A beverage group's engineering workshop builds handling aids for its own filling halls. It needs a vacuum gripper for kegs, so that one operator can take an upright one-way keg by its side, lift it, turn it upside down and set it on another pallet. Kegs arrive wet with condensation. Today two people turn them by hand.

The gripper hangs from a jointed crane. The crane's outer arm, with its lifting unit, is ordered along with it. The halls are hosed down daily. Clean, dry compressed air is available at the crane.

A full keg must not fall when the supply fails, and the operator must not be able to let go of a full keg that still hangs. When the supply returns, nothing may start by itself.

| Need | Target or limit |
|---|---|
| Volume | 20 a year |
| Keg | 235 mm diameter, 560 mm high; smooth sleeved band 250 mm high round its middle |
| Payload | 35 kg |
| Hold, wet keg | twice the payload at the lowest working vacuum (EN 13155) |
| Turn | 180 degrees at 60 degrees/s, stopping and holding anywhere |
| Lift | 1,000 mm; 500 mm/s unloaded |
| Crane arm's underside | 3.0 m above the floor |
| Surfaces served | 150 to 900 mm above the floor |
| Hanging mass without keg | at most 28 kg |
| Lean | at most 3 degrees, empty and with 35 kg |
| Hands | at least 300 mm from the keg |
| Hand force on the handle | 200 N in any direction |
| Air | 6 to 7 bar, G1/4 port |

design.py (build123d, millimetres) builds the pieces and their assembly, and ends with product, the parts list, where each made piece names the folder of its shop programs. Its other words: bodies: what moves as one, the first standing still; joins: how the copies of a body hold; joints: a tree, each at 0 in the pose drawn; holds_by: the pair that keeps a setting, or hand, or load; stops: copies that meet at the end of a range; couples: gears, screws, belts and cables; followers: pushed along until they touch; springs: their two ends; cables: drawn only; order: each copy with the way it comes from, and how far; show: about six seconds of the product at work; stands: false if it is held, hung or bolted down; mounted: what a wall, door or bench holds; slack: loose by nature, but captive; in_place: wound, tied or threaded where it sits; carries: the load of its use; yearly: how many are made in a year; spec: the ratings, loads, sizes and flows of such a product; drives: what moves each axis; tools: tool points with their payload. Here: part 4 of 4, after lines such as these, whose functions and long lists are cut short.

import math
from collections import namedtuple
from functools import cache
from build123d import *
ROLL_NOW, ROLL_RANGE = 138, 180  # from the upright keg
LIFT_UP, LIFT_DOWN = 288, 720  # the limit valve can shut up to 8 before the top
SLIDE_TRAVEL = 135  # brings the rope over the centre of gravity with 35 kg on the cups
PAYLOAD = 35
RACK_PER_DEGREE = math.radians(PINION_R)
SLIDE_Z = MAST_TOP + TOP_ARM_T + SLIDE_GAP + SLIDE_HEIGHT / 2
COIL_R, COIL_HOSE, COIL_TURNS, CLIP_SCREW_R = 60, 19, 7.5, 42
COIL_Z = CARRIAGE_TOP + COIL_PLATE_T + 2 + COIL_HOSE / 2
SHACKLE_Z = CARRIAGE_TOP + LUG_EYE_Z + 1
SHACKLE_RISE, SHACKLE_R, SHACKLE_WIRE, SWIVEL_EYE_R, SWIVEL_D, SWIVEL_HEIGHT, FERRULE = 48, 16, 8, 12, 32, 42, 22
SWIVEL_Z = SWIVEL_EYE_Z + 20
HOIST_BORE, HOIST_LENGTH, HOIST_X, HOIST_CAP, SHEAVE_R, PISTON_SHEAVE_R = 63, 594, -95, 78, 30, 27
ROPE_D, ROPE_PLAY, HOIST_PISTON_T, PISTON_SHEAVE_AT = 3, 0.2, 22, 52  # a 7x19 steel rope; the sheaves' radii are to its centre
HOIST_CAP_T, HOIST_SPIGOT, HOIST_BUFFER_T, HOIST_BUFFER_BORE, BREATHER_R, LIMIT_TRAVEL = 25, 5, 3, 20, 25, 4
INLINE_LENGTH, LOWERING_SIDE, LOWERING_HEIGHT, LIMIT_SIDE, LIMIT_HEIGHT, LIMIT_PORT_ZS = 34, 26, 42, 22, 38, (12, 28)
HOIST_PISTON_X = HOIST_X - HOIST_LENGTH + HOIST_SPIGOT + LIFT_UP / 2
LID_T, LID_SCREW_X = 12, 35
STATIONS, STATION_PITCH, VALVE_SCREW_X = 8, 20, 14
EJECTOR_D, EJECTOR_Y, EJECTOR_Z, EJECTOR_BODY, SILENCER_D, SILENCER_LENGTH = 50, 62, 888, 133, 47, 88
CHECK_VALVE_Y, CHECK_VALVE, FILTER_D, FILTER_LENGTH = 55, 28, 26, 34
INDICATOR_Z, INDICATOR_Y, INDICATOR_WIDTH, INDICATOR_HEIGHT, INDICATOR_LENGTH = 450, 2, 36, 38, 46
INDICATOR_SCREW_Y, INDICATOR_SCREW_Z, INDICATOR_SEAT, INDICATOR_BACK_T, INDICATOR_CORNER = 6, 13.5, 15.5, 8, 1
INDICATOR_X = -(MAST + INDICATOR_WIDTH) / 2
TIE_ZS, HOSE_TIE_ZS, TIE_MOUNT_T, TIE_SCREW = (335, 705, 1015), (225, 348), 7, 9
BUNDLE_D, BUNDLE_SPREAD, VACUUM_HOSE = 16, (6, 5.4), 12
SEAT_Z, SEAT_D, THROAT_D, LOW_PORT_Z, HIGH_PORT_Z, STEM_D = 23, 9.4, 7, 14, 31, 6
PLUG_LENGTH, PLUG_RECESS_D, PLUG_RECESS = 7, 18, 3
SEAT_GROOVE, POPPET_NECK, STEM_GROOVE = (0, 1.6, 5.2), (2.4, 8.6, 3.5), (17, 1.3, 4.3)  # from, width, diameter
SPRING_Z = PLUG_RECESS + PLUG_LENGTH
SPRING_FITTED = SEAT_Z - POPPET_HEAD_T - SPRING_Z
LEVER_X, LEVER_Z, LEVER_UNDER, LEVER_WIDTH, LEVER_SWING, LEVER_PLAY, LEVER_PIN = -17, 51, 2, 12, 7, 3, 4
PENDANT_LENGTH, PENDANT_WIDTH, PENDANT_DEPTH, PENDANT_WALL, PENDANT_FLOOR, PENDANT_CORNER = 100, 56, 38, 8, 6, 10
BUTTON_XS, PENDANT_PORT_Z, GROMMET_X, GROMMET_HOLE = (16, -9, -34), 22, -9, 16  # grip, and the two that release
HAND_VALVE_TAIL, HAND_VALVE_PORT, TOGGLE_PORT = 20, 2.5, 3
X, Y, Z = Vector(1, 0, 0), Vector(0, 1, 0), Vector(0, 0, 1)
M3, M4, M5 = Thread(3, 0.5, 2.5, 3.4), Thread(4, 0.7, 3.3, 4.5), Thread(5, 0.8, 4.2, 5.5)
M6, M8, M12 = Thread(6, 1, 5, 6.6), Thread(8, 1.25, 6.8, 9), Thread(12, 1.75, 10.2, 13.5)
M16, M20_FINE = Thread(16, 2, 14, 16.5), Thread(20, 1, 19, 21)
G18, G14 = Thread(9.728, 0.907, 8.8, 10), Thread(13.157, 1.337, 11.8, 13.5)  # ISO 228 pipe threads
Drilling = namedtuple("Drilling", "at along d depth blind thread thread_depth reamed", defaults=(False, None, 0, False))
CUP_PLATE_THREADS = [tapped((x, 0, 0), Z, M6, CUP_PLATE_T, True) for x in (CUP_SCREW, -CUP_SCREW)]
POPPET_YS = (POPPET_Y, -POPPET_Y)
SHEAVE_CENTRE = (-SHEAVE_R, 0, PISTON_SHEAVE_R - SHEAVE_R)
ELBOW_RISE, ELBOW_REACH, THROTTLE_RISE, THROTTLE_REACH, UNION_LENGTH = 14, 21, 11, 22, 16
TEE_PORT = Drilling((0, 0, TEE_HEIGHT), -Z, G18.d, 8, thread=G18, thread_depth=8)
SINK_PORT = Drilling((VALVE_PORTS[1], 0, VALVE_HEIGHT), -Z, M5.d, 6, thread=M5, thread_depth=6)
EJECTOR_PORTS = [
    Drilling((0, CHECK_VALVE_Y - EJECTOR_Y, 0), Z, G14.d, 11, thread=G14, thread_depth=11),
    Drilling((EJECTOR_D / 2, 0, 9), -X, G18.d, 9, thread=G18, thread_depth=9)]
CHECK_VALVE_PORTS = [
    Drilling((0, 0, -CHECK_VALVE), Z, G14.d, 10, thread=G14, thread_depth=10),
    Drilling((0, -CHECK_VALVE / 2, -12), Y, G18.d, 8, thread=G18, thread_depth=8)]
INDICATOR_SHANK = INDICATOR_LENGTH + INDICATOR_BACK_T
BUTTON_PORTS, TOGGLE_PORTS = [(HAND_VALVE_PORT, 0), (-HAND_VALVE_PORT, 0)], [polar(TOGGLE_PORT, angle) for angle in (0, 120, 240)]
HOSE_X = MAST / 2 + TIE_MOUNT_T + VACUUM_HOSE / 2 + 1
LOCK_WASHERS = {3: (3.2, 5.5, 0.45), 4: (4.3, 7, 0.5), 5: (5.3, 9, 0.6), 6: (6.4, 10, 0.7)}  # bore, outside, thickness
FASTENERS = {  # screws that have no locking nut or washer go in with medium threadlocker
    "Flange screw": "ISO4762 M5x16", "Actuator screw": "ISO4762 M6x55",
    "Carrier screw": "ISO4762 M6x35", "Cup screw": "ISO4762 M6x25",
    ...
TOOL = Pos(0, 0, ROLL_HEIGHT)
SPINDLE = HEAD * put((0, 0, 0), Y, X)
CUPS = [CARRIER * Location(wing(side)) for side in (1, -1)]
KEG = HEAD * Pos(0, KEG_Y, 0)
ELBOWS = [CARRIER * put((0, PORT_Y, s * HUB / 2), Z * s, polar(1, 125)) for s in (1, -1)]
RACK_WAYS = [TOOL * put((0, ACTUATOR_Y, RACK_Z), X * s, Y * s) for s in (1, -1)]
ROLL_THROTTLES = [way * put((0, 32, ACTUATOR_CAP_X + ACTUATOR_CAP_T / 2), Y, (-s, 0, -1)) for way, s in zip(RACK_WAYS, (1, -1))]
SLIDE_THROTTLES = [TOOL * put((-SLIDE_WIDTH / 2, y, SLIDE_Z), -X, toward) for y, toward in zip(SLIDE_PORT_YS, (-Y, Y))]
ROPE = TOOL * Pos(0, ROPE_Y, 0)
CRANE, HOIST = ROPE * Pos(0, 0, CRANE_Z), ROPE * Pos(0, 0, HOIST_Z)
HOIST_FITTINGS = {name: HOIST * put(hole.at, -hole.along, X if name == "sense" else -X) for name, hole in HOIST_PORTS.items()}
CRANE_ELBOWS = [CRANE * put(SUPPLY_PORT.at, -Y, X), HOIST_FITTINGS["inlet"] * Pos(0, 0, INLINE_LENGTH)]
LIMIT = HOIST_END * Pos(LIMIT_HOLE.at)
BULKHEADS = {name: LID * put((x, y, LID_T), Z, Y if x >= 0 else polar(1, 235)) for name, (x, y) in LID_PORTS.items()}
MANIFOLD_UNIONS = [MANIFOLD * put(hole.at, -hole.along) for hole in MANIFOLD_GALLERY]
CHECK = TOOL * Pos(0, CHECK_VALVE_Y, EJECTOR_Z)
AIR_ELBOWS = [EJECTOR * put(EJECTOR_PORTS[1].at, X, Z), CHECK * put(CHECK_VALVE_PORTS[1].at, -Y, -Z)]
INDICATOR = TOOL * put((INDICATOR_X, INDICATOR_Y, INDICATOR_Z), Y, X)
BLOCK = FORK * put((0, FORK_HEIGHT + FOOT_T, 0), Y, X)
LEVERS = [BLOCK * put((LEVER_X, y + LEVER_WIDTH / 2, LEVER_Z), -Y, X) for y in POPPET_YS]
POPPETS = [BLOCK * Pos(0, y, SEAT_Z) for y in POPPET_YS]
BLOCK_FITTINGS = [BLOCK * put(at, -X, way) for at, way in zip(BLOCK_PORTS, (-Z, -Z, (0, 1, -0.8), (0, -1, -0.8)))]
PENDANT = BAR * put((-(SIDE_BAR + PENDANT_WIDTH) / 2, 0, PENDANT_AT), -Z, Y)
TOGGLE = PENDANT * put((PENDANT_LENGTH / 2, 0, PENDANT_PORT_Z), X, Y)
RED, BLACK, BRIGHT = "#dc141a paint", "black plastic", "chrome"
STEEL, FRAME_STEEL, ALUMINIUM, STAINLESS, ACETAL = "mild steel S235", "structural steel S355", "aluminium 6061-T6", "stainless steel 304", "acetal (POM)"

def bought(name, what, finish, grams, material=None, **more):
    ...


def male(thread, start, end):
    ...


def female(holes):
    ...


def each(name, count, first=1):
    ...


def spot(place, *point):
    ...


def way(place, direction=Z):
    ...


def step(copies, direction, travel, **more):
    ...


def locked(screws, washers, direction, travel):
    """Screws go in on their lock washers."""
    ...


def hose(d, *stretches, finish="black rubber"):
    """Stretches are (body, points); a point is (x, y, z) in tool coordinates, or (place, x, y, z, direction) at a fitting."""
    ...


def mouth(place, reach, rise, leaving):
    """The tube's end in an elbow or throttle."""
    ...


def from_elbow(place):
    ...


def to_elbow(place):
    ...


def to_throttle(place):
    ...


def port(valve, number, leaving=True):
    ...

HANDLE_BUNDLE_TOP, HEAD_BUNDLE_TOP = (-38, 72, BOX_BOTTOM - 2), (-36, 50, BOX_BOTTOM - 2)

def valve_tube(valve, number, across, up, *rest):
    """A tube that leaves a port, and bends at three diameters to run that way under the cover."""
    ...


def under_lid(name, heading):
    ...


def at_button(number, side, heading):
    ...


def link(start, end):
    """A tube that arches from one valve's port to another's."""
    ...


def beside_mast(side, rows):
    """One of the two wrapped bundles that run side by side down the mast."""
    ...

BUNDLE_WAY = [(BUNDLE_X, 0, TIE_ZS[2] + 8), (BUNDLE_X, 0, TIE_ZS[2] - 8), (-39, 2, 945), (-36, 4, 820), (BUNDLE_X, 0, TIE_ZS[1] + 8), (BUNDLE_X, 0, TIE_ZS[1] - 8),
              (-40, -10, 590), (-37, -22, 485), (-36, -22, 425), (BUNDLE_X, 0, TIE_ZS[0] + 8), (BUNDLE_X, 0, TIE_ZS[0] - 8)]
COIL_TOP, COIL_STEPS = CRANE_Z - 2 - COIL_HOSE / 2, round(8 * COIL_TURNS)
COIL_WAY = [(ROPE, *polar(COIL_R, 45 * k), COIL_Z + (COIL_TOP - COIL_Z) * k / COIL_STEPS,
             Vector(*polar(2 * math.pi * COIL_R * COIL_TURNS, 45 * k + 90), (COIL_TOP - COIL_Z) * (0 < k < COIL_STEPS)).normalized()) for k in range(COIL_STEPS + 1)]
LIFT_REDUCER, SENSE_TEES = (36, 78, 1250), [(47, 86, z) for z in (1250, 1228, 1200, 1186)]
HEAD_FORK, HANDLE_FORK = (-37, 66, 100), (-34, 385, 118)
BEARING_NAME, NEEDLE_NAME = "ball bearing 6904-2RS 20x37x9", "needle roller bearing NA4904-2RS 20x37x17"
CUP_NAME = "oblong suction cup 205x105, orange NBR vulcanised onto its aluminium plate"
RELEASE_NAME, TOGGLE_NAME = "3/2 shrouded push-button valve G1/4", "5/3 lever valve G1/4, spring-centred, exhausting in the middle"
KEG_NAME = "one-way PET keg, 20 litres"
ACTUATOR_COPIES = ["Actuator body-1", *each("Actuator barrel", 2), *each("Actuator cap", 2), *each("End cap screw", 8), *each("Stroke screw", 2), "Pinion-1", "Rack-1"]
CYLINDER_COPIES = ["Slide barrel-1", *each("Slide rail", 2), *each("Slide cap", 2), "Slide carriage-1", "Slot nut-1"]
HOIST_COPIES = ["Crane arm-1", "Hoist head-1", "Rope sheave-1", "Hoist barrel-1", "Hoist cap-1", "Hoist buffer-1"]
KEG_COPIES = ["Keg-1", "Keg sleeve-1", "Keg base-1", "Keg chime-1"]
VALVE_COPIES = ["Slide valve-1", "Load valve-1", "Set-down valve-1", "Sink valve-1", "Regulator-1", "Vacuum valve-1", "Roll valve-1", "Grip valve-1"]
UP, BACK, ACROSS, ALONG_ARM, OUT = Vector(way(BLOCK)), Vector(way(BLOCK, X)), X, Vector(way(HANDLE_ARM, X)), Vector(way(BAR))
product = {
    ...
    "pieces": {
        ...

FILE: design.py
        **bought("Needle bearing outer ring", NEEDLE_NAME, "steel", 54, "bearing steel 100Cr6"), **bought("Needle bearing inner ring", NEEDLE_NAME, "steel", 23, "bearing steel 100Cr6"),
        **bought("Key", "parallel key DIN 6885 A 5x5x50", "steel", 10, "steel C45"),
        **bought("Stop pin", "hardened dowel pin ISO 8734 6x40", "steel", 9, "bearing steel 100Cr6"),
        **bought("Locknut", "self-locking bearing nut GUK M20x1", "zinc steel", 26, threads=female([Drilling((0, 0, 0), Z, M20_FINE.d, 9.6, thread=M20_FINE, thread_depth=9.6)])),
        **bought("Roll buffer", "buffer bush 12x6x13, polyurethane on a steel sleeve", BLACK, 5),
        **bought("Slide buffer", "stop buffer 20x15 with M6 stud", "black rubber", 11, threads=[male(M6, 0, -10)]),
        **bought("Suction cup", CUP_NAME, "#f4571f plastic", 271, "rubber NBR"), **bought("Cup plate", CUP_NAME, RED, 225, ALUMINIUM, threads=female(CUP_PLATE_THREADS)),
        **bought("Inlet screen", "cup filter screen 12, with 0.7 openings", "stainless steel", 0.4, STAINLESS),
        **bought("Vacuum elbow", "push-in elbow G1/4 for 12 tube", BRIGHT, 38, threads=[male(G14, 0, -7)]),
        **bought("Sensing elbow", "push-in elbow G1/4 for 8 tube, with a 1.0 orifice", BRIGHT, 28, threads=[male(G14, 0, -7)]),
        **bought("Crane elbow", "push-in elbow G1/4 for 8 tube", BRIGHT, 28, threads=[male(G14, 0, -7)]),
        **bought("Bulkhead elbow", "push-in bulkhead elbow G1/4 for 8 tube", BRIGHT, 36, threads=[male(G14, 0, -LID_T - 2)]),
        **bought("Slide bulkhead", "push-in bulkhead elbow G1/4 for 6 tube", BRIGHT, 30, threads=[male(G14, 0, -LID_T - 2)]),
        **bought("Signal bulkhead", "push-in bulkhead elbow G1/4 for 4 tube", BRIGHT, 27, threads=[male(G14, 0, -LID_T - 2)]),
        **bought("Air elbow", "push-in elbow G1/8 for 6 tube", BRIGHT, 17, threads=[male(G18, 0, -6)]),
        **bought("Signal elbow", "push-in elbow G1/8 for 4 tube", BRIGHT, 13, threads=[male(G18, 0, -6)]),
        **bought("Pilot tee", "push-in run tee G1/8, male and female, for 4 tube", BRIGHT, 20, threads=[male(G18, 0, -6), *female([TEE_PORT])]),
        **bought("Supply union", "push-in union G1/8 for 8 tube", BRIGHT, 12, threads=[male(G18, 0, -6)]),
        **bought("Signal union", "push-in union G1/8 for 4 tube", BRIGHT, 10, threads=[male(G18, 0, -6)]),
        **bought("Throttle", "one-way banjo throttle G1/8 for 6 tube", BRIGHT, 32, threads=[male(G18, 0, -6)]),
        **bought("Silencer", "sintered exhaust throttle G1/8", "brass", 10, threads=[male(G18, 0, -6)]),
        **bought("Gallery plug", "sealing plug G1/8", "brass", 4, threads=[male(G18, 0, -PLUG_LENGTH)]),
        **bought("Port plug", "sealing plug G1/8", "brass", 4, threads=[male(G18, 0, -PLUG_LENGTH)]),
        **bought("Valve plug", "blanking plug G1/4 with collar and captive O-ring", "brass", 11, threads=[male(G14, 0, -PLUG_LENGTH)]),
        **bought("Slide valve", "5/2 air-piloted valve, bistable, 10 bar", "aluminium", 85), **bought("Roll valve", "5/3 air-piloted valve, closed centre, 10 bar", "aluminium", 90),
        **bought("Grip valve", "5/2 air-piloted valve, bistable, 10 bar", "aluminium", 85),
        **bought("Load valve", "3/2 pressure-sensing valve with 0.5 s delay, open over 2.4 bar", "blue plastic", 100),
        **bought("Set-down valve", "3/2 pressure-sensing valve with 0.5 s delay, open under 1.5 bar", "blue plastic", 100),
        **bought("Vacuum valve", "3/2 vacuum-operated selector valve, set to 75 kPa", "blue plastic", 100),
        **bought("Sink valve", "2/2 vacuum-operated valve, spring opened under 70 kPa", "blue plastic", 100, threads=female([SINK_PORT])),
        **bought("Sink relief", "miniature relief valve M5, set to 2.1 bar", "brass", 7, threads=[male(M5, 0, -4)]),
        **bought("Regulator", "miniature relieving pressure regulator with external sensing port, set to 1.9 bar", BLACK, 90),
        **bought("Ejector", "multistage vacuum ejector with silencer, 90 kPa, 160 l/min at 6 bar", BLACK, 620, threads=female(EJECTOR_PORTS)),
        **bought("Check valve", "pilot-operated vacuum check valve G1/4", BLACK, 70, threads=[male(G14, 0, 8), *female(CHECK_VALVE_PORTS)]),
        **bought("Vacuum filter", "in-line vacuum filter G1/4 for 12 tube", BLACK, 35, threads=[male(G14, 0, 8)]),
        **bought("Hose clamp", "worm-drive hose clamp DIN 3017, 12 wide", "stainless steel", 30, STAINLESS, flexible=True),
        **bought("Indicator", "vacuum indicator M16, green", BLACK, 35, threads=[male(M16, -INDICATOR_LENGTH + 4, -INDICATOR_SHANK)]),
        **bought("Indicator lens", "vacuum indicator M16, green", "green plastic", 2),
        **bought("Button valve", "3/2 push-button valve G1/4", BRIGHT, 30, threads=[male(G14, 0, -9)]),
        **bought("Grip button", "3/2 push-button valve G1/4", "green plastic", 2),
        **bought("Release valve", RELEASE_NAME, BRIGHT, 33, threads=[male(G14, 0, -9)]), **bought("Release button", RELEASE_NAME, BLACK, 2),
        **bought("Toggle valve", TOGGLE_NAME, BRIGHT, 30, threads=[male(G14, 0, -9)]), **bought("Toggle", TOGGLE_NAME, BLACK, 3),
        **bought("Grommet", "grommet for a 16 hole in 2 mm sheet", "black rubber", 2, "rubber NBR"),
        **bought("Edge grommet", "adhesive-lined grommet strip for 1.5 mm sheet", BLACK, 0.5, "PA6"),
        **bought("Bundle tie", "cable tie with screw-on saddle, long", BLACK, 3, "PA6"), **bought("Hose tie", "cable tie with screw-on saddle", BLACK, 2, "PA6"),
        **{name: {"bought": f"ORING {size}", "material": "rubber NBR"} for name, size in
           (("Cup seal", "9x1.5"), ("Valve seal", "5x1.5"), ("Seat seal", "5x1.5"), ("Stem seal", "4.3x1"))},
        "Lever pin": {"bought": "ISO2338 4x50"}, "Grip pin": {"bought": "ISO2338 2.5x12"}, "Grip washer": {"bought": "ISO7089 M8"}, "Press nut": {"bought": "CLINCH M4"},
        **bought("Grip sleeve", "spacer sleeve 12x8.4x28", "zinc steel", 12, STEEL),
        **{name: {"bought": standard, "finish": "zinc steel"} for name, standard in FASTENERS.items()},
        **{f"Lock washer M{d}": {"bought": f"ribbed conical locking washer {bore}x{outside}x{t}", "finish": "zinc steel", "material": "spring steel"}
           for d, (bore, outside, t) in LOCK_WASHERS.items()},
        **bought("Keg", KEG_NAME, "clear", 290, "PET", prop=True), **bought("Keg sleeve", KEG_NAME, "white plastic", 15, "PET", prop=True),
        **bought("Keg base", KEG_NAME, BLACK, 110, "PP", prop=True), **bought("Keg chime", KEG_NAME, BLACK, 190, "PP", prop=True),
    },
    "bodies": {
        "crane": [*HOIST_COPIES, *each("Hoist screw", 2), *each("Crane elbow", 2), "Coil clip-2", "Clip screw-2",
                  "Hoist check valve-1", "Lowering valve-1", "Residual valve-1", "Overload valve-1", "Sense restrictor-1", "Limit valve-1", *each("Silencer", 2, 2)],
        "hoist piston": ["Hoist piston-1"], "limit plunger": ["Limit plunger-1"],
        "rope end": ["Swivel body-1"],
        "shackle": ["Swivel eye-1", "Shackle-1", "Shackle bolt-1", "Shackle nut-1"],
        "carriage": ["Lug-1", "Coil plate-1", *each("Coil plate screw", 4), *each("Lock washer M6", 4),
                     "Coil clip-1", "Clip screw-1", "Carriage block-1", *each("Carriage screw", 2), "Slide carriage-1"],
        "frame": [
            "Mast-1", "Top arm-1", *each("End plate", 2), *each("Box rail", 2), "Bearing housing-1", *each("Needle bearing outer ring", 2), "Bearing outer ring-1", "Outer spacer-1",
            "Housing flange-1", *each("Flange screw", 4), *each("Post", 4), "Cam guard-1", "Actuator plate-1", "Roll buffer-1", "Stop pin-1", *each("Actuator screw", 4),
            *ACTUATOR_COPIES[:-2], *each("Throttle", 5),
            "Slide barrel-1", *each("Slide rail", 2), *each("Slide cap", 2), "Slide shim-1", *each("Port plug", 2), "Slot nut-1", *each("Cylinder screw", 8), "Slide stop-1", "Slide buffer-1", *each("Stop screw", 2),
            "Box chassis-1", *each("Press nut", 6), *each("Box screw", 4), "Box lid-1", *each("Lid screw", 2), *each("Bulkhead elbow", 2), *each("Slide bulkhead", 2),
            *each("Signal bulkhead", 2), "Manifold-1", *each("Manifold screw", 4), "Signal union-1", "Supply union-1",
            *each("Valve seal", STATIONS), *VALVE_COPIES, "Sink relief-1", *each("Valve screw", 2 * STATIONS), "Box cover-1", *each("Cover screw", 6), "Edge grommet-1",
            *each("Ejector saddle", 2), *each("Saddle screw", 2), "Ejector-1", "Check valve-1", "Vacuum filter-1", *each("Air elbow", 3), *each("Hose clamp", 2),
            "Indicator housing-1", *each("Indicator screw", 2), "Indicator back-1", "Indicator-1", "Indicator lens-1",
            *each("Tie screw", 5), *each("Bundle tie", 3), *each("Hose tie", 2), *each("Lock washer M3", 8), *each("Lock washer M4", 12), *each("Lock washer M5", 6),
            "Bracket base-1", *each("Cheek", 2), *each("Clamp plate", 3), *each("Clamp screw", 12), "Handle arm-1", "Arm insert-1", *each("Arm shim", 2), "Arm cap-1", "Tongue-1",
            "Pivot bolt-1", *each("Pivot nut", 2), "Lock screw-1", "Lock nut-1", *each("Fork plate", 2), "Handle foot-1", "Wrist bolt-1", "Wrist lock screw-1", "Wrist lock nut-1",
            "Control block-1", *each("Foot screw", 4), *each("Poppet spring", 2), *each("Valve plug", 2), "Lever pin-1", "Lever guard-1", *each("Guard screw", 4), "Silencer-1",
            "Signal elbow-1", "Pilot tee-1", *each("Grip", 2), *each("Grip pin", 2), *each("Grip sleeve", 2), *each("Grip washer", 2), *each("Grip screw", 2),
            "Side plate-1", "Side bar-1", "Side cap-1", "Button box-1", *each("Button box screw", 2), "Button lid-1",
            *each("Button lid screw", 4), "Button valve-1", "Grip button-1", *each("Release valve", 2), *each("Release button", 2), "Toggle valve-1", "Toggle-1", "Grommet-1"],
        "head": [
            "Spindle-1", "Shoulder ring-1", *each("Needle bearing inner ring", 2), "Bearing inner ring-1", "Inner spacer-1", "Nut spacer-1", "Locknut-1", "Key-1", "Stop cam-1", "Pinion-1",
            "Cup carrier-1", *each("Carrier screw", 4), *each("Gallery plug", 2), *each("Cup seal", 2), *each("Cup plate", 2), *each("Suction cup", 2),
            *each("Inlet screen", 2), *each("Cup screw", 4), "Sensing elbow-1", "Vacuum elbow-1", *KEG_COPIES],
        "rack": ["Rack-1"],
        "up lever": ["Up lever-1"], "down lever": ["Down lever-1"],
        "up poppet": ["Poppet-1", "Seat seal-1", "Stem seal-1"], "down poppet": ["Poppet-2", "Seat seal-2", "Stem seal-2"],
    },
    "joins": [
        # MIG fillet and corner welds. The mast's foot is butt welded right through, onto the housing's spigot: 79 N m gives 33 MPa there
        *[["Mast-1", other, "weld"] for other in ("Top arm-1", "Box rail-1", "Box rail-2", "Bearing housing-1")],
        # Each end plate is welded all round: a fillet with legs of 4 in the inner corner, under the cylinder, and a seam 3 deep round the outside
        *[["Top arm-1", other, "weld"] for other in each("End plate", 2)],
        *[["Bracket base-1", other, "weld"] for other in each("Cheek", 2)],
        *[["Handle foot-1", other, "weld"] for other in each("Fork plate", 2)],
        ["Handle arm-1", "Arm cap-1", "weld"], ["Arm cap-1", "Tongue-1", "weld"], ["Side plate-1", "Side bar-1", "weld"], ["Side bar-1", "Side cap-1", "weld"],
        *[["Spindle-1", ring, "press"] for ring in (*each("Needle bearing inner ring", 2), "Bearing inner ring-1")],
        ["Roll buffer-1", "Stop pin-1", "press"], ["Hoist buffer-1", "Hoist cap-1", "press"],
        *[[nut, "Box chassis-1", "press"] for nut in each("Press nut", 6)], ["Grommet-1", "Button lid-1", "snap"], ["Edge grommet-1", "Box cover-1", "glue"],
        *[[f"Inlet screen-{k}", f"Suction cup-{k}", "press"] for k in (1, 2)],
        *[[band, other, "clamp"] for band in each("Hose clamp", 2) for other in ("Ejector-1", "Mast-1")],
    ],

    "joints": [
        {"name": "lift", "type": "cord", "on": "crane", "moves": "rope end", "at": spot(CRANE, 0, 0, 0), "axis": [0, 0, -1], "range": [-LIFT_UP, LIFT_DOWN]},
        {"name": "hoist stroke", "type": "slide", "on": "crane", "moves": "hoist piston", "at": spot(HOIST, HOIST_PISTON_X, 0, 0), "axis": [1, 0, 0], "range": [-LIFT_UP / 2, LIFT_DOWN / 2]},
        {"name": "top limit", "type": "slide", "on": "crane", "moves": "limit plunger", "at": spot(LIMIT, 0, 0, 0), "axis": way(LIMIT), "range": [0, LIMIT_TRAVEL]},
        # The swivel turns freely, since a rope would only twist under a stop. The coiled hose springs it back, and none of its tubes holds the load
        {"name": "yaw", "type": "hinge", "on": "rope end", "moves": "shackle", "at": spot(ROPE, 0, 0, SWIVEL_Z + 7), "axis": [0, 0, 1], "holds_by": "hand"},
        {"name": "sway", "type": "hinge", "on": "shackle", "moves": "carriage", "at": spot(ROPE, 0, 0, SHACKLE_Z), "axis": [0, 1, 0], "slack": True},
        {"name": "balance", "type": "slide", "on": "carriage", "moves": "frame", "at": spot(ROPE, 0, 0, SLIDE_Z), "axis": [0, 1, 0], "range": [0, SLIDE_TRAVEL]},
        {"name": "roll", "type": "hinge", "on": "frame", "moves": "head", "at": spot(TOOL, 0, 0, 0), "axis": [0, -1, 0], "range": [-ROLL_NOW, ROLL_RANGE - ROLL_NOW]},
        {"name": "rack stroke", "type": "slide", "on": "frame", "moves": "rack", "at": spot(RACK_WAYS[0], 0, 0, 0), "axis": [1, 0, 0],
         "range": [-ROLL_NOW * RACK_PER_DEGREE, (ROLL_RANGE - ROLL_NOW) * RACK_PER_DEGREE]},
        *[{"name": name, "type": "hinge", "on": "frame", "moves": f"{name} lever", "at": spot(place, 0, 0, LEVER_WIDTH / 2), "axis": way(place, -Z),
           "range": [-LEVER_PLAY, LEVER_SWING], "holds_by": "hand"}
          for name, place in zip(("up", "down"), LEVERS)],
        *[{"name": f"{name} valve", "type": "slide", "on": "frame", "moves": f"{name} poppet", "at": spot(place, 0, 0, STEM_GROOVE[0]), "axis": way(place, -Z), "range": [0, 2.4]}
          for name, place in zip(("up", "down"), POPPETS)],
    ],
    "drives": [
        {"joint": "lift", "by": ["Hoist barrel-1", "Hoist piston-1"], "rated": 660, "peak": 730, "speed": 500},  # bore 63 at the overload valve's 4.7 bar, halved by the sheave; rated less a tenth
        {"joint": "balance", "by": ["Slide barrel-1", "Slide carriage-1"], "rated": 250, "peak": 295, "speed": 100},  # bore 25 at 6 and 7 bar, less 15%
        {"joint": "roll", "by": ["Actuator body-1", "Pinion-1"], "rated": 20, "peak": 23, "speed": 60},  # 1178 N on a pitch radius of 19, less a tenth
    ],
    "tools": [{"on": "Cup carrier-1", "at": spot(KEG, 0, 0, 0), "payload_kg": PAYLOAD}],
    "stops": [
        {"joint": "balance", "at": 0, "between": ["Slide carriage-1", "Slide cap-1"]},
        {"joint": "balance", "at": SLIDE_TRAVEL, "between": ["Lug-1", "Slide buffer-1"]},
        *[{"joint": "roll", "at": end, "between": ["Stop cam-1", "Roll buffer-1"]} for end in (-ROLL_NOW, ROLL_RANGE - ROLL_NOW)],
        *[{"joint": name, "at": end, "between": [f"{name.capitalize()} lever-1", "Control block-1"]} for name in ("up", "down") for end in (-LEVER_PLAY, LEVER_SWING)],
    ],
    "couples": [
        {"follows": "rack stroke", "drive": "roll", "ratio": RACK_PER_DEGREE, "between": ["Rack-1", "Pinion-1"]},
        {"follows": "hoist stroke", "drive": "lift", "ratio": 0.5, "cable": True},
    ],
    "followers": [
        *[{"joint": f"{name} valve", "between": [f"Poppet-{k}", f"{name.capitalize()} lever-1"], "toward": -1} for k, name in ((1, "up"), (2, "down"))],
        {"joint": "top limit", "between": ["Limit plunger-1", "Hoist piston-1"], "toward": -1},
    ],
    "springs": [
        *[{"copy": f"Poppet spring-{k}", "from": ["frame", spot(BLOCK, 0, y, SPRING_Z)], "to": [f"{name} poppet", spot(BLOCK, 0, y, SPRING_Z + SPRING_FITTED)]}
          for k, name, y in zip((1, 2), ("up", "down"), POPPET_YS)],
    ],
    # There is no electric part. One rail: air at 6 to 7 bar, from the crane arm's port down the coiled hose to the manifold's gallery.
    # The hoist gives 156 N a bar, with a tenth of friction. The empty tool sinks under 1.3 bar and rises over 1.6; 35 kg rises over 4.1.
    #   Hold:     the check valve and the lowering valve are screwed into the hoist's head and shut its air in. A torn supply, lift or pilot tube leaves the
    #             load hanging, and a torn sense tube lets it sink at 80 mm/s through the restrictor.
    #   Up:       regulator or, from 75 kPa of vacuum, full pressure -> vacuum valve -> up poppet -> throttle -> limit valve -> check valve -> hoist.
    #             The regulator reads the hoist itself, and shuts when that stands at 1.9 bar: it lifts the bare tool at full speed, and no full keg.
    #             No air flows back, so the up lever never lowers. The throttle gives 500 mm/s with an empty keg and 200 with 35 kg.
    #             The limit valve shuts at the top, so that the end stop isn't taken for a load.
    #   Overload: the safety valve opens at 4.7 bar: 500 N at most on the cups, well under their hold on a wet keg. The throttled breather and the buffer
    #             in the hoist's cap brake a tool that has lost its load.
    #   Down:     down poppet -> pilot tube -> lowering valve -> residual valve -> exhaust throttle. The 1.2 bar that stay carry nearly all of the tool when the keg stands.
    #   Grip:     grip button -> grip valve -> ejector, which draws on check valve, filter, 12 mm hose, carrier and cups.
    #             Each lip encloses 199 cm2. The working vacuum is 80 kPa, and down to 70 the cups hold twice the payload on a wet keg (EN 13155).
    #             The check valve keeps the vacuum if the air fails.
    #   Sink:     under 70 kPa the sink valve's spring vents the sense tube down to 2.1 bar, and sets a full keg down at 50 mm/s. It needs no supply.
    #   Release:  set-down valve (hoist under 1.5 bar for 0.5 s) -> both release buttons in series -> grip valve -> the check valve's pilot.
    #             A hanging keg of 5 kg or more can't be let go; a lighter one takes two fingers in two shrouds.
    #   Balance:  load valve (hoist over 2.4 bar for 0.5 s) runs it out, and only the set-down valve runs it back -> slide valve -> two throttles -> rodless cylinder.
    #   Roll:     toggle, held to either side -> roll valve -> two throttles -> rotary actuator.
    #   Sensing:  cups -> 1.0 orifice -> 8 mm hose -> vacuum valve, sink valve and indicator. Hoist's head -> sense tube, in which no working air flows -> load and set-down valves, and regulator.
    #   Stop:     levers and toggle work only while held. Let go, or without air, the hoist stays shut and the roll valve traps both pistons' air;
    #             the slide and grip valves keep their state, so nothing starts when the air returns. The crane's shut-off valve cuts the supply.
    "cables": [
        hose(ROPE_D, ("crane", [(HOIST, HOIST_X - HOIST_SPIGOT, 0, -PISTON_SHEAVE_R, -X)]),
             ("hoist piston", [(HOIST, HOIST_PISTON_X + PISTON_SHEAVE_AT + x * PISTON_SHEAVE_R, 0, z * PISTON_SHEAVE_R, heading) for x, z, heading in ((0, -1, -X), (-1, 0, Z), (0, 1, X))]),
             ("crane", [(HOIST, -SHEAVE_R, 0, PISTON_SHEAVE_R, X), (HOIST, 0, 0, SHEAVE_CENTRE[2], -Z), (CRANE, 0, 0, 0, -Z)]),
             ("rope end", [(ROPE, 0, 0, SWIVEL_Z + SWIVEL_HEIGHT + FERRULE, -Z)]), finish="steel"),
        # Coiled hose: a red sheath round the supply and lift tubes (8) and the pilot and sense tubes (4)
        hose(COIL_HOSE, ("carriage", COIL_WAY[:len(COIL_WAY) // 2]), ("crane", COIL_WAY[len(COIL_WAY) // 2:]), finish="#e0262e plastic"),
        # Wrapped bundle to the handles, and its branches
        hose(BUNDLE_D, ("frame", [HANDLE_BUNDLE_TOP, (-42, 46, 1085), *beside_mast(-1, BUNDLE_WAY), (-45, 20, 255), (-53, 48, 190), (-53, 90, 140), (-49, 150, 106), (-46, 200, 90),
                                  (-43, 255, 79), (-38, 330, 87), HANDLE_FORK])),
        hose(6, ("frame", [HANDLE_FORK, (-24, 404, 142), to_elbow(BLOCK_FITTINGS[0])])),
        hose(4, ("frame", [HANDLE_FORK, (-14, 388, 143), to_elbow(BLOCK_FITTINGS[1])])),
        hose(4, ("frame", [HANDLE_FORK, (-16, 380, 138), (18, 386, 146), (44, 406, 162), (45, 422, 174), to_elbow(BLOCK_FITTINGS[3])])),
        hose(6, ("frame", [HANDLE_FORK, (-40, 410, 152), to_throttle(BLOCK_FITTINGS[2])])),
        hose(12, ("frame", [(-49, 172, 98), (-34, 218, 89), (8, 238, 96), (PENDANT, GROMMET_X, 0, PENDANT_DEPTH + 6, -Z), (PENDANT, GROMMET_X, 0, PENDANT_DEPTH, -Z)])),
        *[hose(4, ("frame", [(PENDANT, GROMMET_X + (BUTTON_XS[k] - GROMMET_X) / 6, s * 2, PENDANT_DEPTH + 1, -Z), at_button(k, s, -Z)])) for k, s in ((0, 1), (0, -1), (1, -1), (2, -1))],
        hose(4, ("frame", [at_button(1, 1, Z), (PENDANT, sum(BUTTON_XS[1:]) / 2, HAND_VALVE_PORT, HAND_VALVE_TAIL + 12.5, -X), at_button(2, 1, -Z)])),
        *[hose(4, ("frame", [(PENDANT, GROMMET_X, 1.4 * x, PENDANT_DEPTH + 2, -Z), (PENDANT, GROMMET_X + 16, 3 * x, PENDANT_PORT_Z + 2, X), (TOGGLE, x, y, -HAND_VALVE_TAIL, Z)]))
          for x, y in TOGGLE_PORTS],
        # Wrapped bundle to the head, and its branches
        hose(BUNDLE_D, ("frame", [HEAD_BUNDLE_TOP, (-34, 28, 1085), *beside_mast(1, BUNDLE_WAY), (-33, 8, 255), (-37, 42, 190), (-37, 62, 140), HEAD_FORK])),
        hose(6, ("frame", [HEAD_FORK, (-28, 60, 68), (16, 52, 58), (58, 60, 34), to_throttle(ROLL_THROTTLES[0])])),
        hose(6, ("frame", [HEAD_FORK, (-42, 58, 62), (-62, 60, 28), to_throttle(ROLL_THROTTLES[1])])),
        hose(4, ("frame", [(INDICATOR, 0, 0, -INDICATOR_BACK_T, -Z), (TOOL, INDICATOR_X + 2, -24, INDICATOR_Z + 20, Z)])),
        # The sensing and vacuum hoses hang in loops that are long enough for the half turn
        hose(8, ("frame", [HEAD_FORK, (-60, 62, 52), (TOOL, -90, 62, -22, -Z)]), ("head", [to_elbow(ELBOWS[0])])),
        hose(VACUUM_HOSE, ("frame", [(CHECK, 0, 0, -CHECK_VALVE - FILTER_LENGTH, -Z), (14, 42, 780), (31, 14, 735), (35, -6, 640), (35, -16, 550), (31, -14, 455),
                                     *[(TOOL, HOSE_X, 0, z, -Z) for z in HOSE_TIE_ZS[::-1]], (40, 24, 160), (66, 44, 92), (102, 44, 28),
                                     (TOOL, 114, 62, -26, -Z), (TOOL, 82, 24, -64, Vector(-1, -1.2, 0.4).normalized())]),
             ("head", [to_elbow(ELBOWS[1])])),
        # A long cable tie steadies the vacuum hose, and another hangs the handles' bundle on the arm
        hose(3, ("frame", [(-24, -21, 447), (0, -31, 444), (21, -26, 450), (31, -15, 468)]), finish=BLACK),
        hose(4, ("frame", [(-43, 255, 84), (-19, 259, 130), (-12, 260, 136), (12, 260, 136), (18, 259, 130), (18, 257, 106), (12, 256, 100), (-38, 255, 79)]), finish=BLACK),
        # Supply, lift, pilot and sense tubes: from the crane into the coil, and on in a loop that lets the carriage slide
        hose(8, ("crane", [from_elbow(CRANE_ELBOWS[0]), (ROPE, -110, -48, COIL_TOP + 14, Vector(1, 0, -0.4).normalized()), (ROPE, -COIL_R - 4, 0, COIL_TOP, Y)])),
        hose(8, ("crane", [(LIMIT, LIMIT_SIDE / 2, 0, LIMIT_PORT_ZS[1], X), (HOIST, -700, -58, -14, X), (HOIST, -400, -46, -34, X), (HOIST, -190, -66, -48, X),
                           (ROPE, -92, -54, COIL_TOP + 16, Vector(1, 0.3, -0.7).normalized()), (ROPE, -COIL_R + 4, 0, COIL_TOP, Y)])),
        hose(8, ("crane", [(LIMIT, LIMIT_SIDE / 2, 0, LIMIT_PORT_ZS[0], X), (HOIST, -726, -28, 0, -Y), (HOIST, -700, -54, 0, X), (HOIST, -400, -44, 0, X), to_elbow(CRANE_ELBOWS[1])])),
        hose(4, ("crane", [from_elbow(HOIST_FITTINGS["sense"]), (HOIST, -36, -42, 10, -Z), (HOIST, -46, -40, -70, -Z), (ROPE, -COIL_R, 0, COIL_TOP + 5, Y)])),
        hose(4, ("crane", [(HOIST_FITTINGS["lowering"], 0, 0, LOWERING_HEIGHT, Z), (HOIST, -82, 104, -24, -Z), (ROPE, -88, 56, COIL_TOP - 16, -Y), (ROPE, -88, -8, COIL_TOP - 18, -Y),
                           (ROPE, -74, -24, COIL_TOP - 12, X), (ROPE, -COIL_R, 0, COIL_TOP - 5, Y)])),
        *[hose(d, ("carriage", [(ROPE, COIL_R - 4 + shift, 0, COIL_Z + up, -Y), (ROPE, COIL_R + 2 + shift, -34, COIL_Z + up, -Y), (ROPE, COIL_R + 8 + shift, -62 - up, COIL_Z - 28, -Z)]),
               ("frame", [(74 + shift, -6 - up, 1340), (TOOL, 74 + shift, 14 - up, 1238, -Z), (TOOL, 74 + shift, 50, 1202 - up, Y), (TOOL, 74 + shift, 86 + up, 1238, Z),
                          (68 + shift, 102 + up, 1302), (TOOL, 42 + shift + up, 130 + shift, 1344, Vector(-0.5, 0, 0.7).normalized()),
                          mouth(BULKHEADS[name], ELBOW_REACH + straight, ELBOW_RISE, False), to_elbow(BULKHEADS[name])]))
          for name, d, shift, up, straight in (("supply", 8, 9, 0, 46), ("hoist", 8, 0, 0, 8), ("pilot", 4, 4.5, -4.5, 6), ("sense", 4, 4.5, 4.5, 6))],
        # Tubes to the rodless cylinder
        hose(6, ("frame", [from_elbow(BULKHEADS["slide out"]), (-52, 5, 1395), (-44, -8, 1432), (-34, 22, 1448), to_throttle(SLIDE_THROTTLES[0])])),
        hose(6, ("frame", [from_elbow(BULKHEADS["slide in"]), (-38, 18, 1380), (-33, -30, 1424), (-31, -120, 1446), to_throttle(SLIDE_THROTTLES[1])])),
        # Inside the valve box
        hose(8, ("frame", [under_lid("supply", -Z), (MANIFOLD_UNIONS[1], 0, 0, UNION_LENGTH, -Z)])),
        hose(8, ("frame", [under_lid("hoist", -Z), (34, 78, 1305), (TOOL, *LIFT_REDUCER, -Z)])),
        hose(6, ("frame", [(TOOL, *LIFT_REDUCER, -Z), (38, 78, 1170), (20, 68, 1136), (-18, 68, 1132), HANDLE_BUNDLE_TOP])),
        hose(4, ("frame", [under_lid("pilot", -Z), (-12, 89, 1316), (-42, 84, 1280), (-44, 80, 1170), HANDLE_BUNDLE_TOP])),
        hose(4, ("frame", [under_lid("sense", -Z), *[(TOOL, *tee, -Z) for tee in SENSE_TEES]])),
        hose(4, ("frame", [(MANIFOLD_UNIONS[0], 0, 0, UNION_LENGTH, Z), (-12, 48, 1115), (-38, 62, 1104)])),
        valve_tube("slide", 1, -0.8, 0.6, under_lid("slide out", Z)),
        valve_tube("slide", 2, -0.6, 0.8, under_lid("slide in", Z)),
        link(("load", 2), ("slide", 3)), link(("set-down", 0), ("slide", 0)), link(("regulator", 2), ("vacuum", 0)),
        valve_tube("load", 3, 0.7, -1, SENSE_TEES[0]),
        valve_tube("set-down", 3, 0.7, -1, SENSE_TEES[1]),
        valve_tube("sink", 2, 1, -0.8, SENSE_TEES[2]),
        hose(4, ("frame", [port("regulator", 3), (TOOL, 32, 90, 1208, Vector(0.5, 0, -1).normalized()), SENSE_TEES[3]])),
        valve_tube("set-down", 1, -1, -0.8, (-36, 86, 1220), (-38, 84, 1160), HANDLE_BUNDLE_TOP),
        valve_tube("sink", 3, 0.5, -1, (35, 84, 1190), (35, 84, 1160)),
        valve_tube("vacuum", 1, -0.4, -1, (-18, 90, 1160), (-30, 82, 1138), HANDLE_BUNDLE_TOP),
        valve_tube("vacuum", 3, 0.5, -1, (35, 84, 1160), (14, 60, 1130), HEAD_BUNDLE_TOP),
        valve_tube("roll", 0, -0.8, -1, (-42, 82, 1148), HANDLE_BUNDLE_TOP),
        valve_tube("roll", 1, -0.3, -1, (-22, 76, 1136), HEAD_BUNDLE_TOP),
        valve_tube("roll", 2, 0.3, -1, (0, 78, 1135), HEAD_BUNDLE_TOP),
        valve_tube("roll", 3, -0.6, -1, (10, 84, 1146), (-16, 80, 1132), HANDLE_BUNDLE_TOP),
        valve_tube("grip", 0, -0.3, -1, HANDLE_BUNDLE_TOP),
        valve_tube("grip", 1, 0.3, -1, (12, 76, 1127), (34, 54, 1102), (32, 30, 1050), (25, -12, 990), (20, -24, 947), (25, -12, 900), (31, 16, 850), (TOOL, 15, 26, 834, -X), to_elbow(AIR_ELBOWS[1])),
        valve_tube("grip", 2, 0.5, -1, (34, 76, 1105), (39, EJECTOR_Y, 1020), to_elbow(AIR_ELBOWS[0])),
        valve_tube("grip", 3, -0.4, -1, (-8, 78, 1128), HANDLE_BUNDLE_TOP),
    ],
    "order": [
        # The frame is welded and coated first
        {"put": ["Mast-1"]}, step("Bearing housing-1", -Z, 30), step("Top arm-1", Z, 30), step("End plate-1", Y, 30), step("End plate-2", -Y, 30), step(each("Box rail", 2), Y, 30),
        # Roll head. The spindle goes in first, and its flange stands on the press's anvil; a sleeve pushes each bearing home by its inner ring
        {"group": "spindle", "steps": [{"put": ["Spindle-1"]}, step("Shoulder ring-1", Y, 140)]}, step("@spindle", -Y, 150),
        step(["Needle bearing outer ring-1", "Needle bearing inner ring-1"], Y, 135), step(["Outer spacer-1", "Inner spacer-1"], Y, 120),
        step(["Bearing outer ring-1", "Bearing inner ring-1"], Y, 110), step(["Needle bearing outer ring-2", "Needle bearing inner ring-2"], Y, 100),
        step("Housing flange-1", Y, 85), step(each("Flange screw", 4), Y, 25), step("Nut spacer-1", Y, 90), step("Locknut-1", Y, 80),
        step("Key-1", way(SPINDLE, -X), 12), step("Stop cam-1", Y, 70), step("Cam guard-1", Y, 80), step(each("Post", 4), Y, 20),
        {"group": "stop pin", "steps": [{"put": ["Stop pin-1"]}, step("Roll buffer-1", Y, 25)]}, step("@stop pin", Y, 40),
        # Posts and stop pin let the plate float by 0.2: the roll is turned from stop to stop, which centres the actuator on the spindle, before its screws are tightened
        step("Actuator plate-1", Y, 80), step(ACTUATOR_COPIES, Y, 70), step(each("Actuator screw", 4), -Y, 70), step(each("Throttle", 2), Z, 15),
        step("Cup carrier-1", -Y, 20), step(each("Carrier screw", 4), -Y, 45), step("Sensing elbow-1", way(ELBOWS[0]), 12), step("Vacuum elbow-1", way(ELBOWS[1]), 12),
        # Balance slide
        step(CYLINDER_COPIES, Z, 100), step(each("Cylinder screw", 4), Y, 25), step("Slide shim-1", Z, 90), step(each("Cylinder screw", 4, 5), -Y, 25),
        step(each("Throttle", 2, 3), -X, 15), step(each("Port plug", 2), X, 15),
        step("Slide stop-1", X, 15), step(each("Stop screw", 2), X, 35), step("Slide buffer-1", Y, 15),
        step("Carriage block-1", Z, 25), step(each("Carriage screw", 2), -X, 55), step("Lug-1", Z, 35), step("Coil plate-1", Z, 50),
        *locked(each("Coil plate screw", 4), each("Lock washer M6", 4), Z, 25), step("Coil clip-1", Z, 10), step("Clip screw-1", Z, 12),
        # Valve box, built and tested on the bench
        {"group": "valve box", "steps": [
            {"put": ["Manifold-1"]}, step("Signal union-1", -Z, 12), step("Supply union-1", Z, 12),
            step(each("Valve seal", STATIONS), Y, 10), step(VALVE_COPIES, Y, 15), step(each("Valve screw", 2 * STATIONS), Y, 30), step("Sink relief-1", Y, 10),
            {"group": "chassis", "steps": [{"put": ["Box chassis-1"]}, step(each("Press nut", 3), -X, 10), step(each("Press nut", 3, 4), X, 10)]},
            step("@chassis", -Y, 30), *locked(each("Manifold screw", 4), each("Lock washer M4", 4, 3), -Y, 15),
            step("Box lid-1", Z, 20), *locked(each("Lid screw", 2), each("Lock washer M4", 2), -Y, 15),
            step([*each("Bulkhead elbow", 2), *each("Slide bulkhead", 2)], Z, 20), step(each("Signal bulkhead", 2), Z, 20)]},
        step("@valve box", Y, 90), *locked(each("Box screw", 4), each("Lock washer M5", 4), Y, 50), step("Box cover-1", Y, 80),
        *locked(each("Cover screw", 3), each("Lock washer M4", 3, 7), X, 12), *locked(each("Cover screw", 3, 4), each("Lock washer M4", 3, 10), -X, 12), step("Edge grommet-1", -Z, 10),
        # Ejector, indicator and ties
        step(each("Ejector saddle", 2), Y, 15), step(each("Saddle screw", 2), Y, 35),
        {"group": "ejector", "steps": [{"put": ["Ejector-1"]}, step("Check valve-1", -Z, 15), step("Air elbow-1", X, 12), step("Air elbow-2", -Y, 12)]},
        step("@ejector", Y, 30), {"put": each("Hose clamp", 2), "in_place": "opened"},
        step("Indicator housing-1", -X, 15), step(each("Indicator screw", 2), -X, 45), step("Indicator back-1", -Y, 20), step(["Indicator-1", "Indicator lens-1"], Y, 60),
        step(each("Bundle tie", 3), -X, 10), step(each("Tie screw", 3), -X, 15), step(each("Hose tie", 2), X, 10), step(each("Tie screw", 2, 4), X, 15),
        # Handle arm
        {"group": "bracket", "steps": [{"put": ["Bracket base-1"]}, step(each("Cheek", 2), Y, 15)]},
        step("@bracket", Y, 20), step(each("Clamp plate", 2), -Y, 10), step(each("Clamp screw", 8), -Y, 45),
        {"group": "arm", "steps": [{"put": ["Handle arm-1"]}, step("Arm cap-1", ALONG_ARM, 10), step("Tongue-1", ALONG_ARM, 10), step("Arm insert-1", -ALONG_ARM, 65)]},
        step("@arm", ALONG_ARM, 70), step(each("Arm shim", 2), ALONG_ARM, 60), step(["Pivot bolt-1", "Lock screw-1"], -X, 60), step(["Pivot nut-1", "Lock nut-1"], X, 20),
        {"group": "control handle", "steps": [
            {"put": ["Control block-1"]},
            *[move for k in (1, 2) for move in (
                {"group": f"poppet {k}", "steps": [{"put": [f"Poppet-{k}"]}, step(f"Seat seal-{k}", UP, 35), step(f"Stem seal-{k}", UP, 20)]}, step(f"@poppet {k}", -UP, 55))],
            step(each("Poppet spring", 2), -UP, 25), step(each("Valve plug", 2), -UP, 12), step(["Up lever-1", "Down lever-1"], UP, 20), step("Lever pin-1", ACROSS, 55),
            step("Lever guard-1", UP, 35), *locked(each("Guard screw", 2), each("Lock washer M3", 2), -ACROSS, 12),
            *locked(each("Guard screw", 2, 3), each("Lock washer M3", 2, 3), ACROSS, 12),
            step("Pilot tee-1", -BACK, 12), step("Silencer-1", -BACK, 12), step("Air elbow-3", -BACK, 12), step("Signal elbow-1", -BACK, 12), step("Throttle-5", -BACK, 12),
            step("Grip pin-1", BACK, 10), step("Grip-1", BACK, 15), step("Grip sleeve-1", BACK, 120), step("Grip washer-1", BACK, 95), step("Grip screw-1", BACK, 130),
            {"group": "fork", "steps": [{"put": ["Handle foot-1"]}, step(each("Fork plate", 2), -UP, 15)]}, step("@fork", -UP, 15), step(each("Foot screw", 4), -UP, 18)]},
        step("@control handle", ALONG_ARM, 60), step(["Wrist bolt-1", "Wrist lock screw-1"], -X, 35), step(["Pivot nut-2", "Wrist lock nut-1"], X, 20),
        {"group": "side handle", "steps": [
            {"put": ["Side bar-1"]}, step("Side plate-1", -X, 15), step("Side cap-1", OUT, 15),
            {"group": "button box", "steps": [
                {"put": ["Button box-1"]}, step(["Button valve-1", "Grip button-1"], OUT, 25), *[step([f"Release valve-{k}", f"Release button-{k}"], OUT, 25) for k in (1, 2)],
                step(["Toggle valve-1", "Toggle-1"], way(TOGGLE), 25), step("Button lid-1", -OUT, 10),
                *locked(each("Button lid screw", 4), each("Lock washer M3", 4, 5), -OUT, 12), step("Grommet-1", -OUT, 10)]},
            step("@button box", -ALONG_ARM, 15), *locked("Button box screw-1", "Lock washer M5-5", ALONG_ARM, 40), *locked("Button box screw-2", "Lock washer M5-6", ALONG_ARM, 40),
            step("Grip pin-2", OUT, 10), step("Grip-2", OUT, 20), step("Grip sleeve-2", OUT, 120), step("Grip washer-2", OUT, 95), step("Grip screw-2", OUT, 130)]},
        step("@side handle", X, 20), step("Clamp plate-3", -X, 10), step(each("Clamp screw", 4, 9), -X, 45),
        # The cups go on after the handle bracket, so that a straight driver reaches its screws
        *[move for k, cup in enumerate(CUPS, 1) for move in (
            step(f"Gallery plug-{k}", way(cup, Y), 15),
            {"group": f"cup {k}", "steps": [{"put": [f"Cup plate-{k}", f"Suction cup-{k}"]}, step(f"Inlet screen-{k}", way(cup), 40), step(f"Cup seal-{k}", way(cup, -Z), 10)]},
            step(f"@cup {k}", way(cup), 6), step(each("Cup screw", 2, 2 * k - 1), way(cup, -Z), 30))],
        # The filter screws in by hand from below, and is changed with everything else in place
        {"put": ["Vacuum filter-1"], "path": [[0, 0, -15], [0, 60, 0]]},
        # The tool is hung on the hoist
        step(["Swivel body-1", "Swivel eye-1", "Shackle-1"], Z, 40), step("Shackle bolt-1", Y, 50), step("Shackle nut-1", -Y, 25),
        step([*HOIST_COPIES, "Hoist piston-1"], Z, 30), step(each("Hoist screw", 2), -Z, 80),
        *[step(f"{copy}-1", way(HOIST_FITTINGS[name]), 15) for copy, name in
          (("Sense restrictor", "sense"), ("Overload valve", "overload"), ("Hoist check valve", "inlet"), ("Lowering valve", "lowering"))],
        step("Residual valve-1", -X, 15), step(each("Silencer", 2, 2), -X, 12), step(["Limit valve-1", "Limit plunger-1"], -X, 45), step(each("Crane elbow", 2), -Y, 15),
        step("Coil clip-2", -Z, 10), step("Clip screw-2", -Z, 12), step(KEG_COPIES, -Y, 60),
    ],
    "show": [
        {"move": {"up": LEVER_SWING, "lift": -120}, "seconds": 0.6},
        {"move": {"up": 0, "roll": -ROLL_NOW}, "seconds": 1.3},
        {"move": {"down": LEVER_SWING, "lift": -5}, "seconds": 0.6},
        {"move": {"down": 0, "up": LEVER_SWING, "balance": SLIDE_TRAVEL, "lift": -260}, "seconds": 1.1},
        {"move": {"up": 0, "roll": ROLL_RANGE - ROLL_NOW, "yaw": 60}, "seconds": 1.8},
        {"move": {"down": LEVER_SWING, "lift": 0}, "seconds": 0.8},
    ],
    "carries": [{"on": each("Suction cup", 2), "newtons": round(PAYLOAD * 9.81)}],
    "stands": False,
    "mounted": ["Crane arm-1"],
    "spec": {
        "grams": 25000 + 5300,
        "mates": [["Crane arm-1", "G1/4"], ["Box lid-1", "G1/4"]],
        "loads": [{"in": "Manifold-1", "bar": 7}, {"in": "Control block-1", "bar": 7}, {"joint": "roll", "newton_metres": 20},
                  {"on": "Cup carrier-1", "newtons": round(PAYLOAD * 9.81), "way": [0, 0, -1], "at": spot(KEG, 0, 0, 0)}],
        "work": [{"drive": name, "by": "finger", "out": f"{name} valve", "travel": 2.1, "newtons": 55} for name in ("up", "down")],
        "flows": [
            *[{"of": "air", "bar": 6, "in": spot(BLOCK, -11, y, LOW_PORT_Z), "out": spot(BLOCK, -11, y, HIGH_PORT_Z), "open": {name: LEVER_SWING}, "shut": {name: 0}, "bore": 2}
              for name, y in zip(("up", "down"), POPPET_YS)],
            # The cups' passages carry vacuum: 0.9 bar below the room's
            *[{"of": "air", "bar": 0.9, "in": spot(cup, 0, 0, -3), "out": spot(ELBOWS[1], 0, 0, -14), "bore": 6} for cup in CUPS]],
    },
}
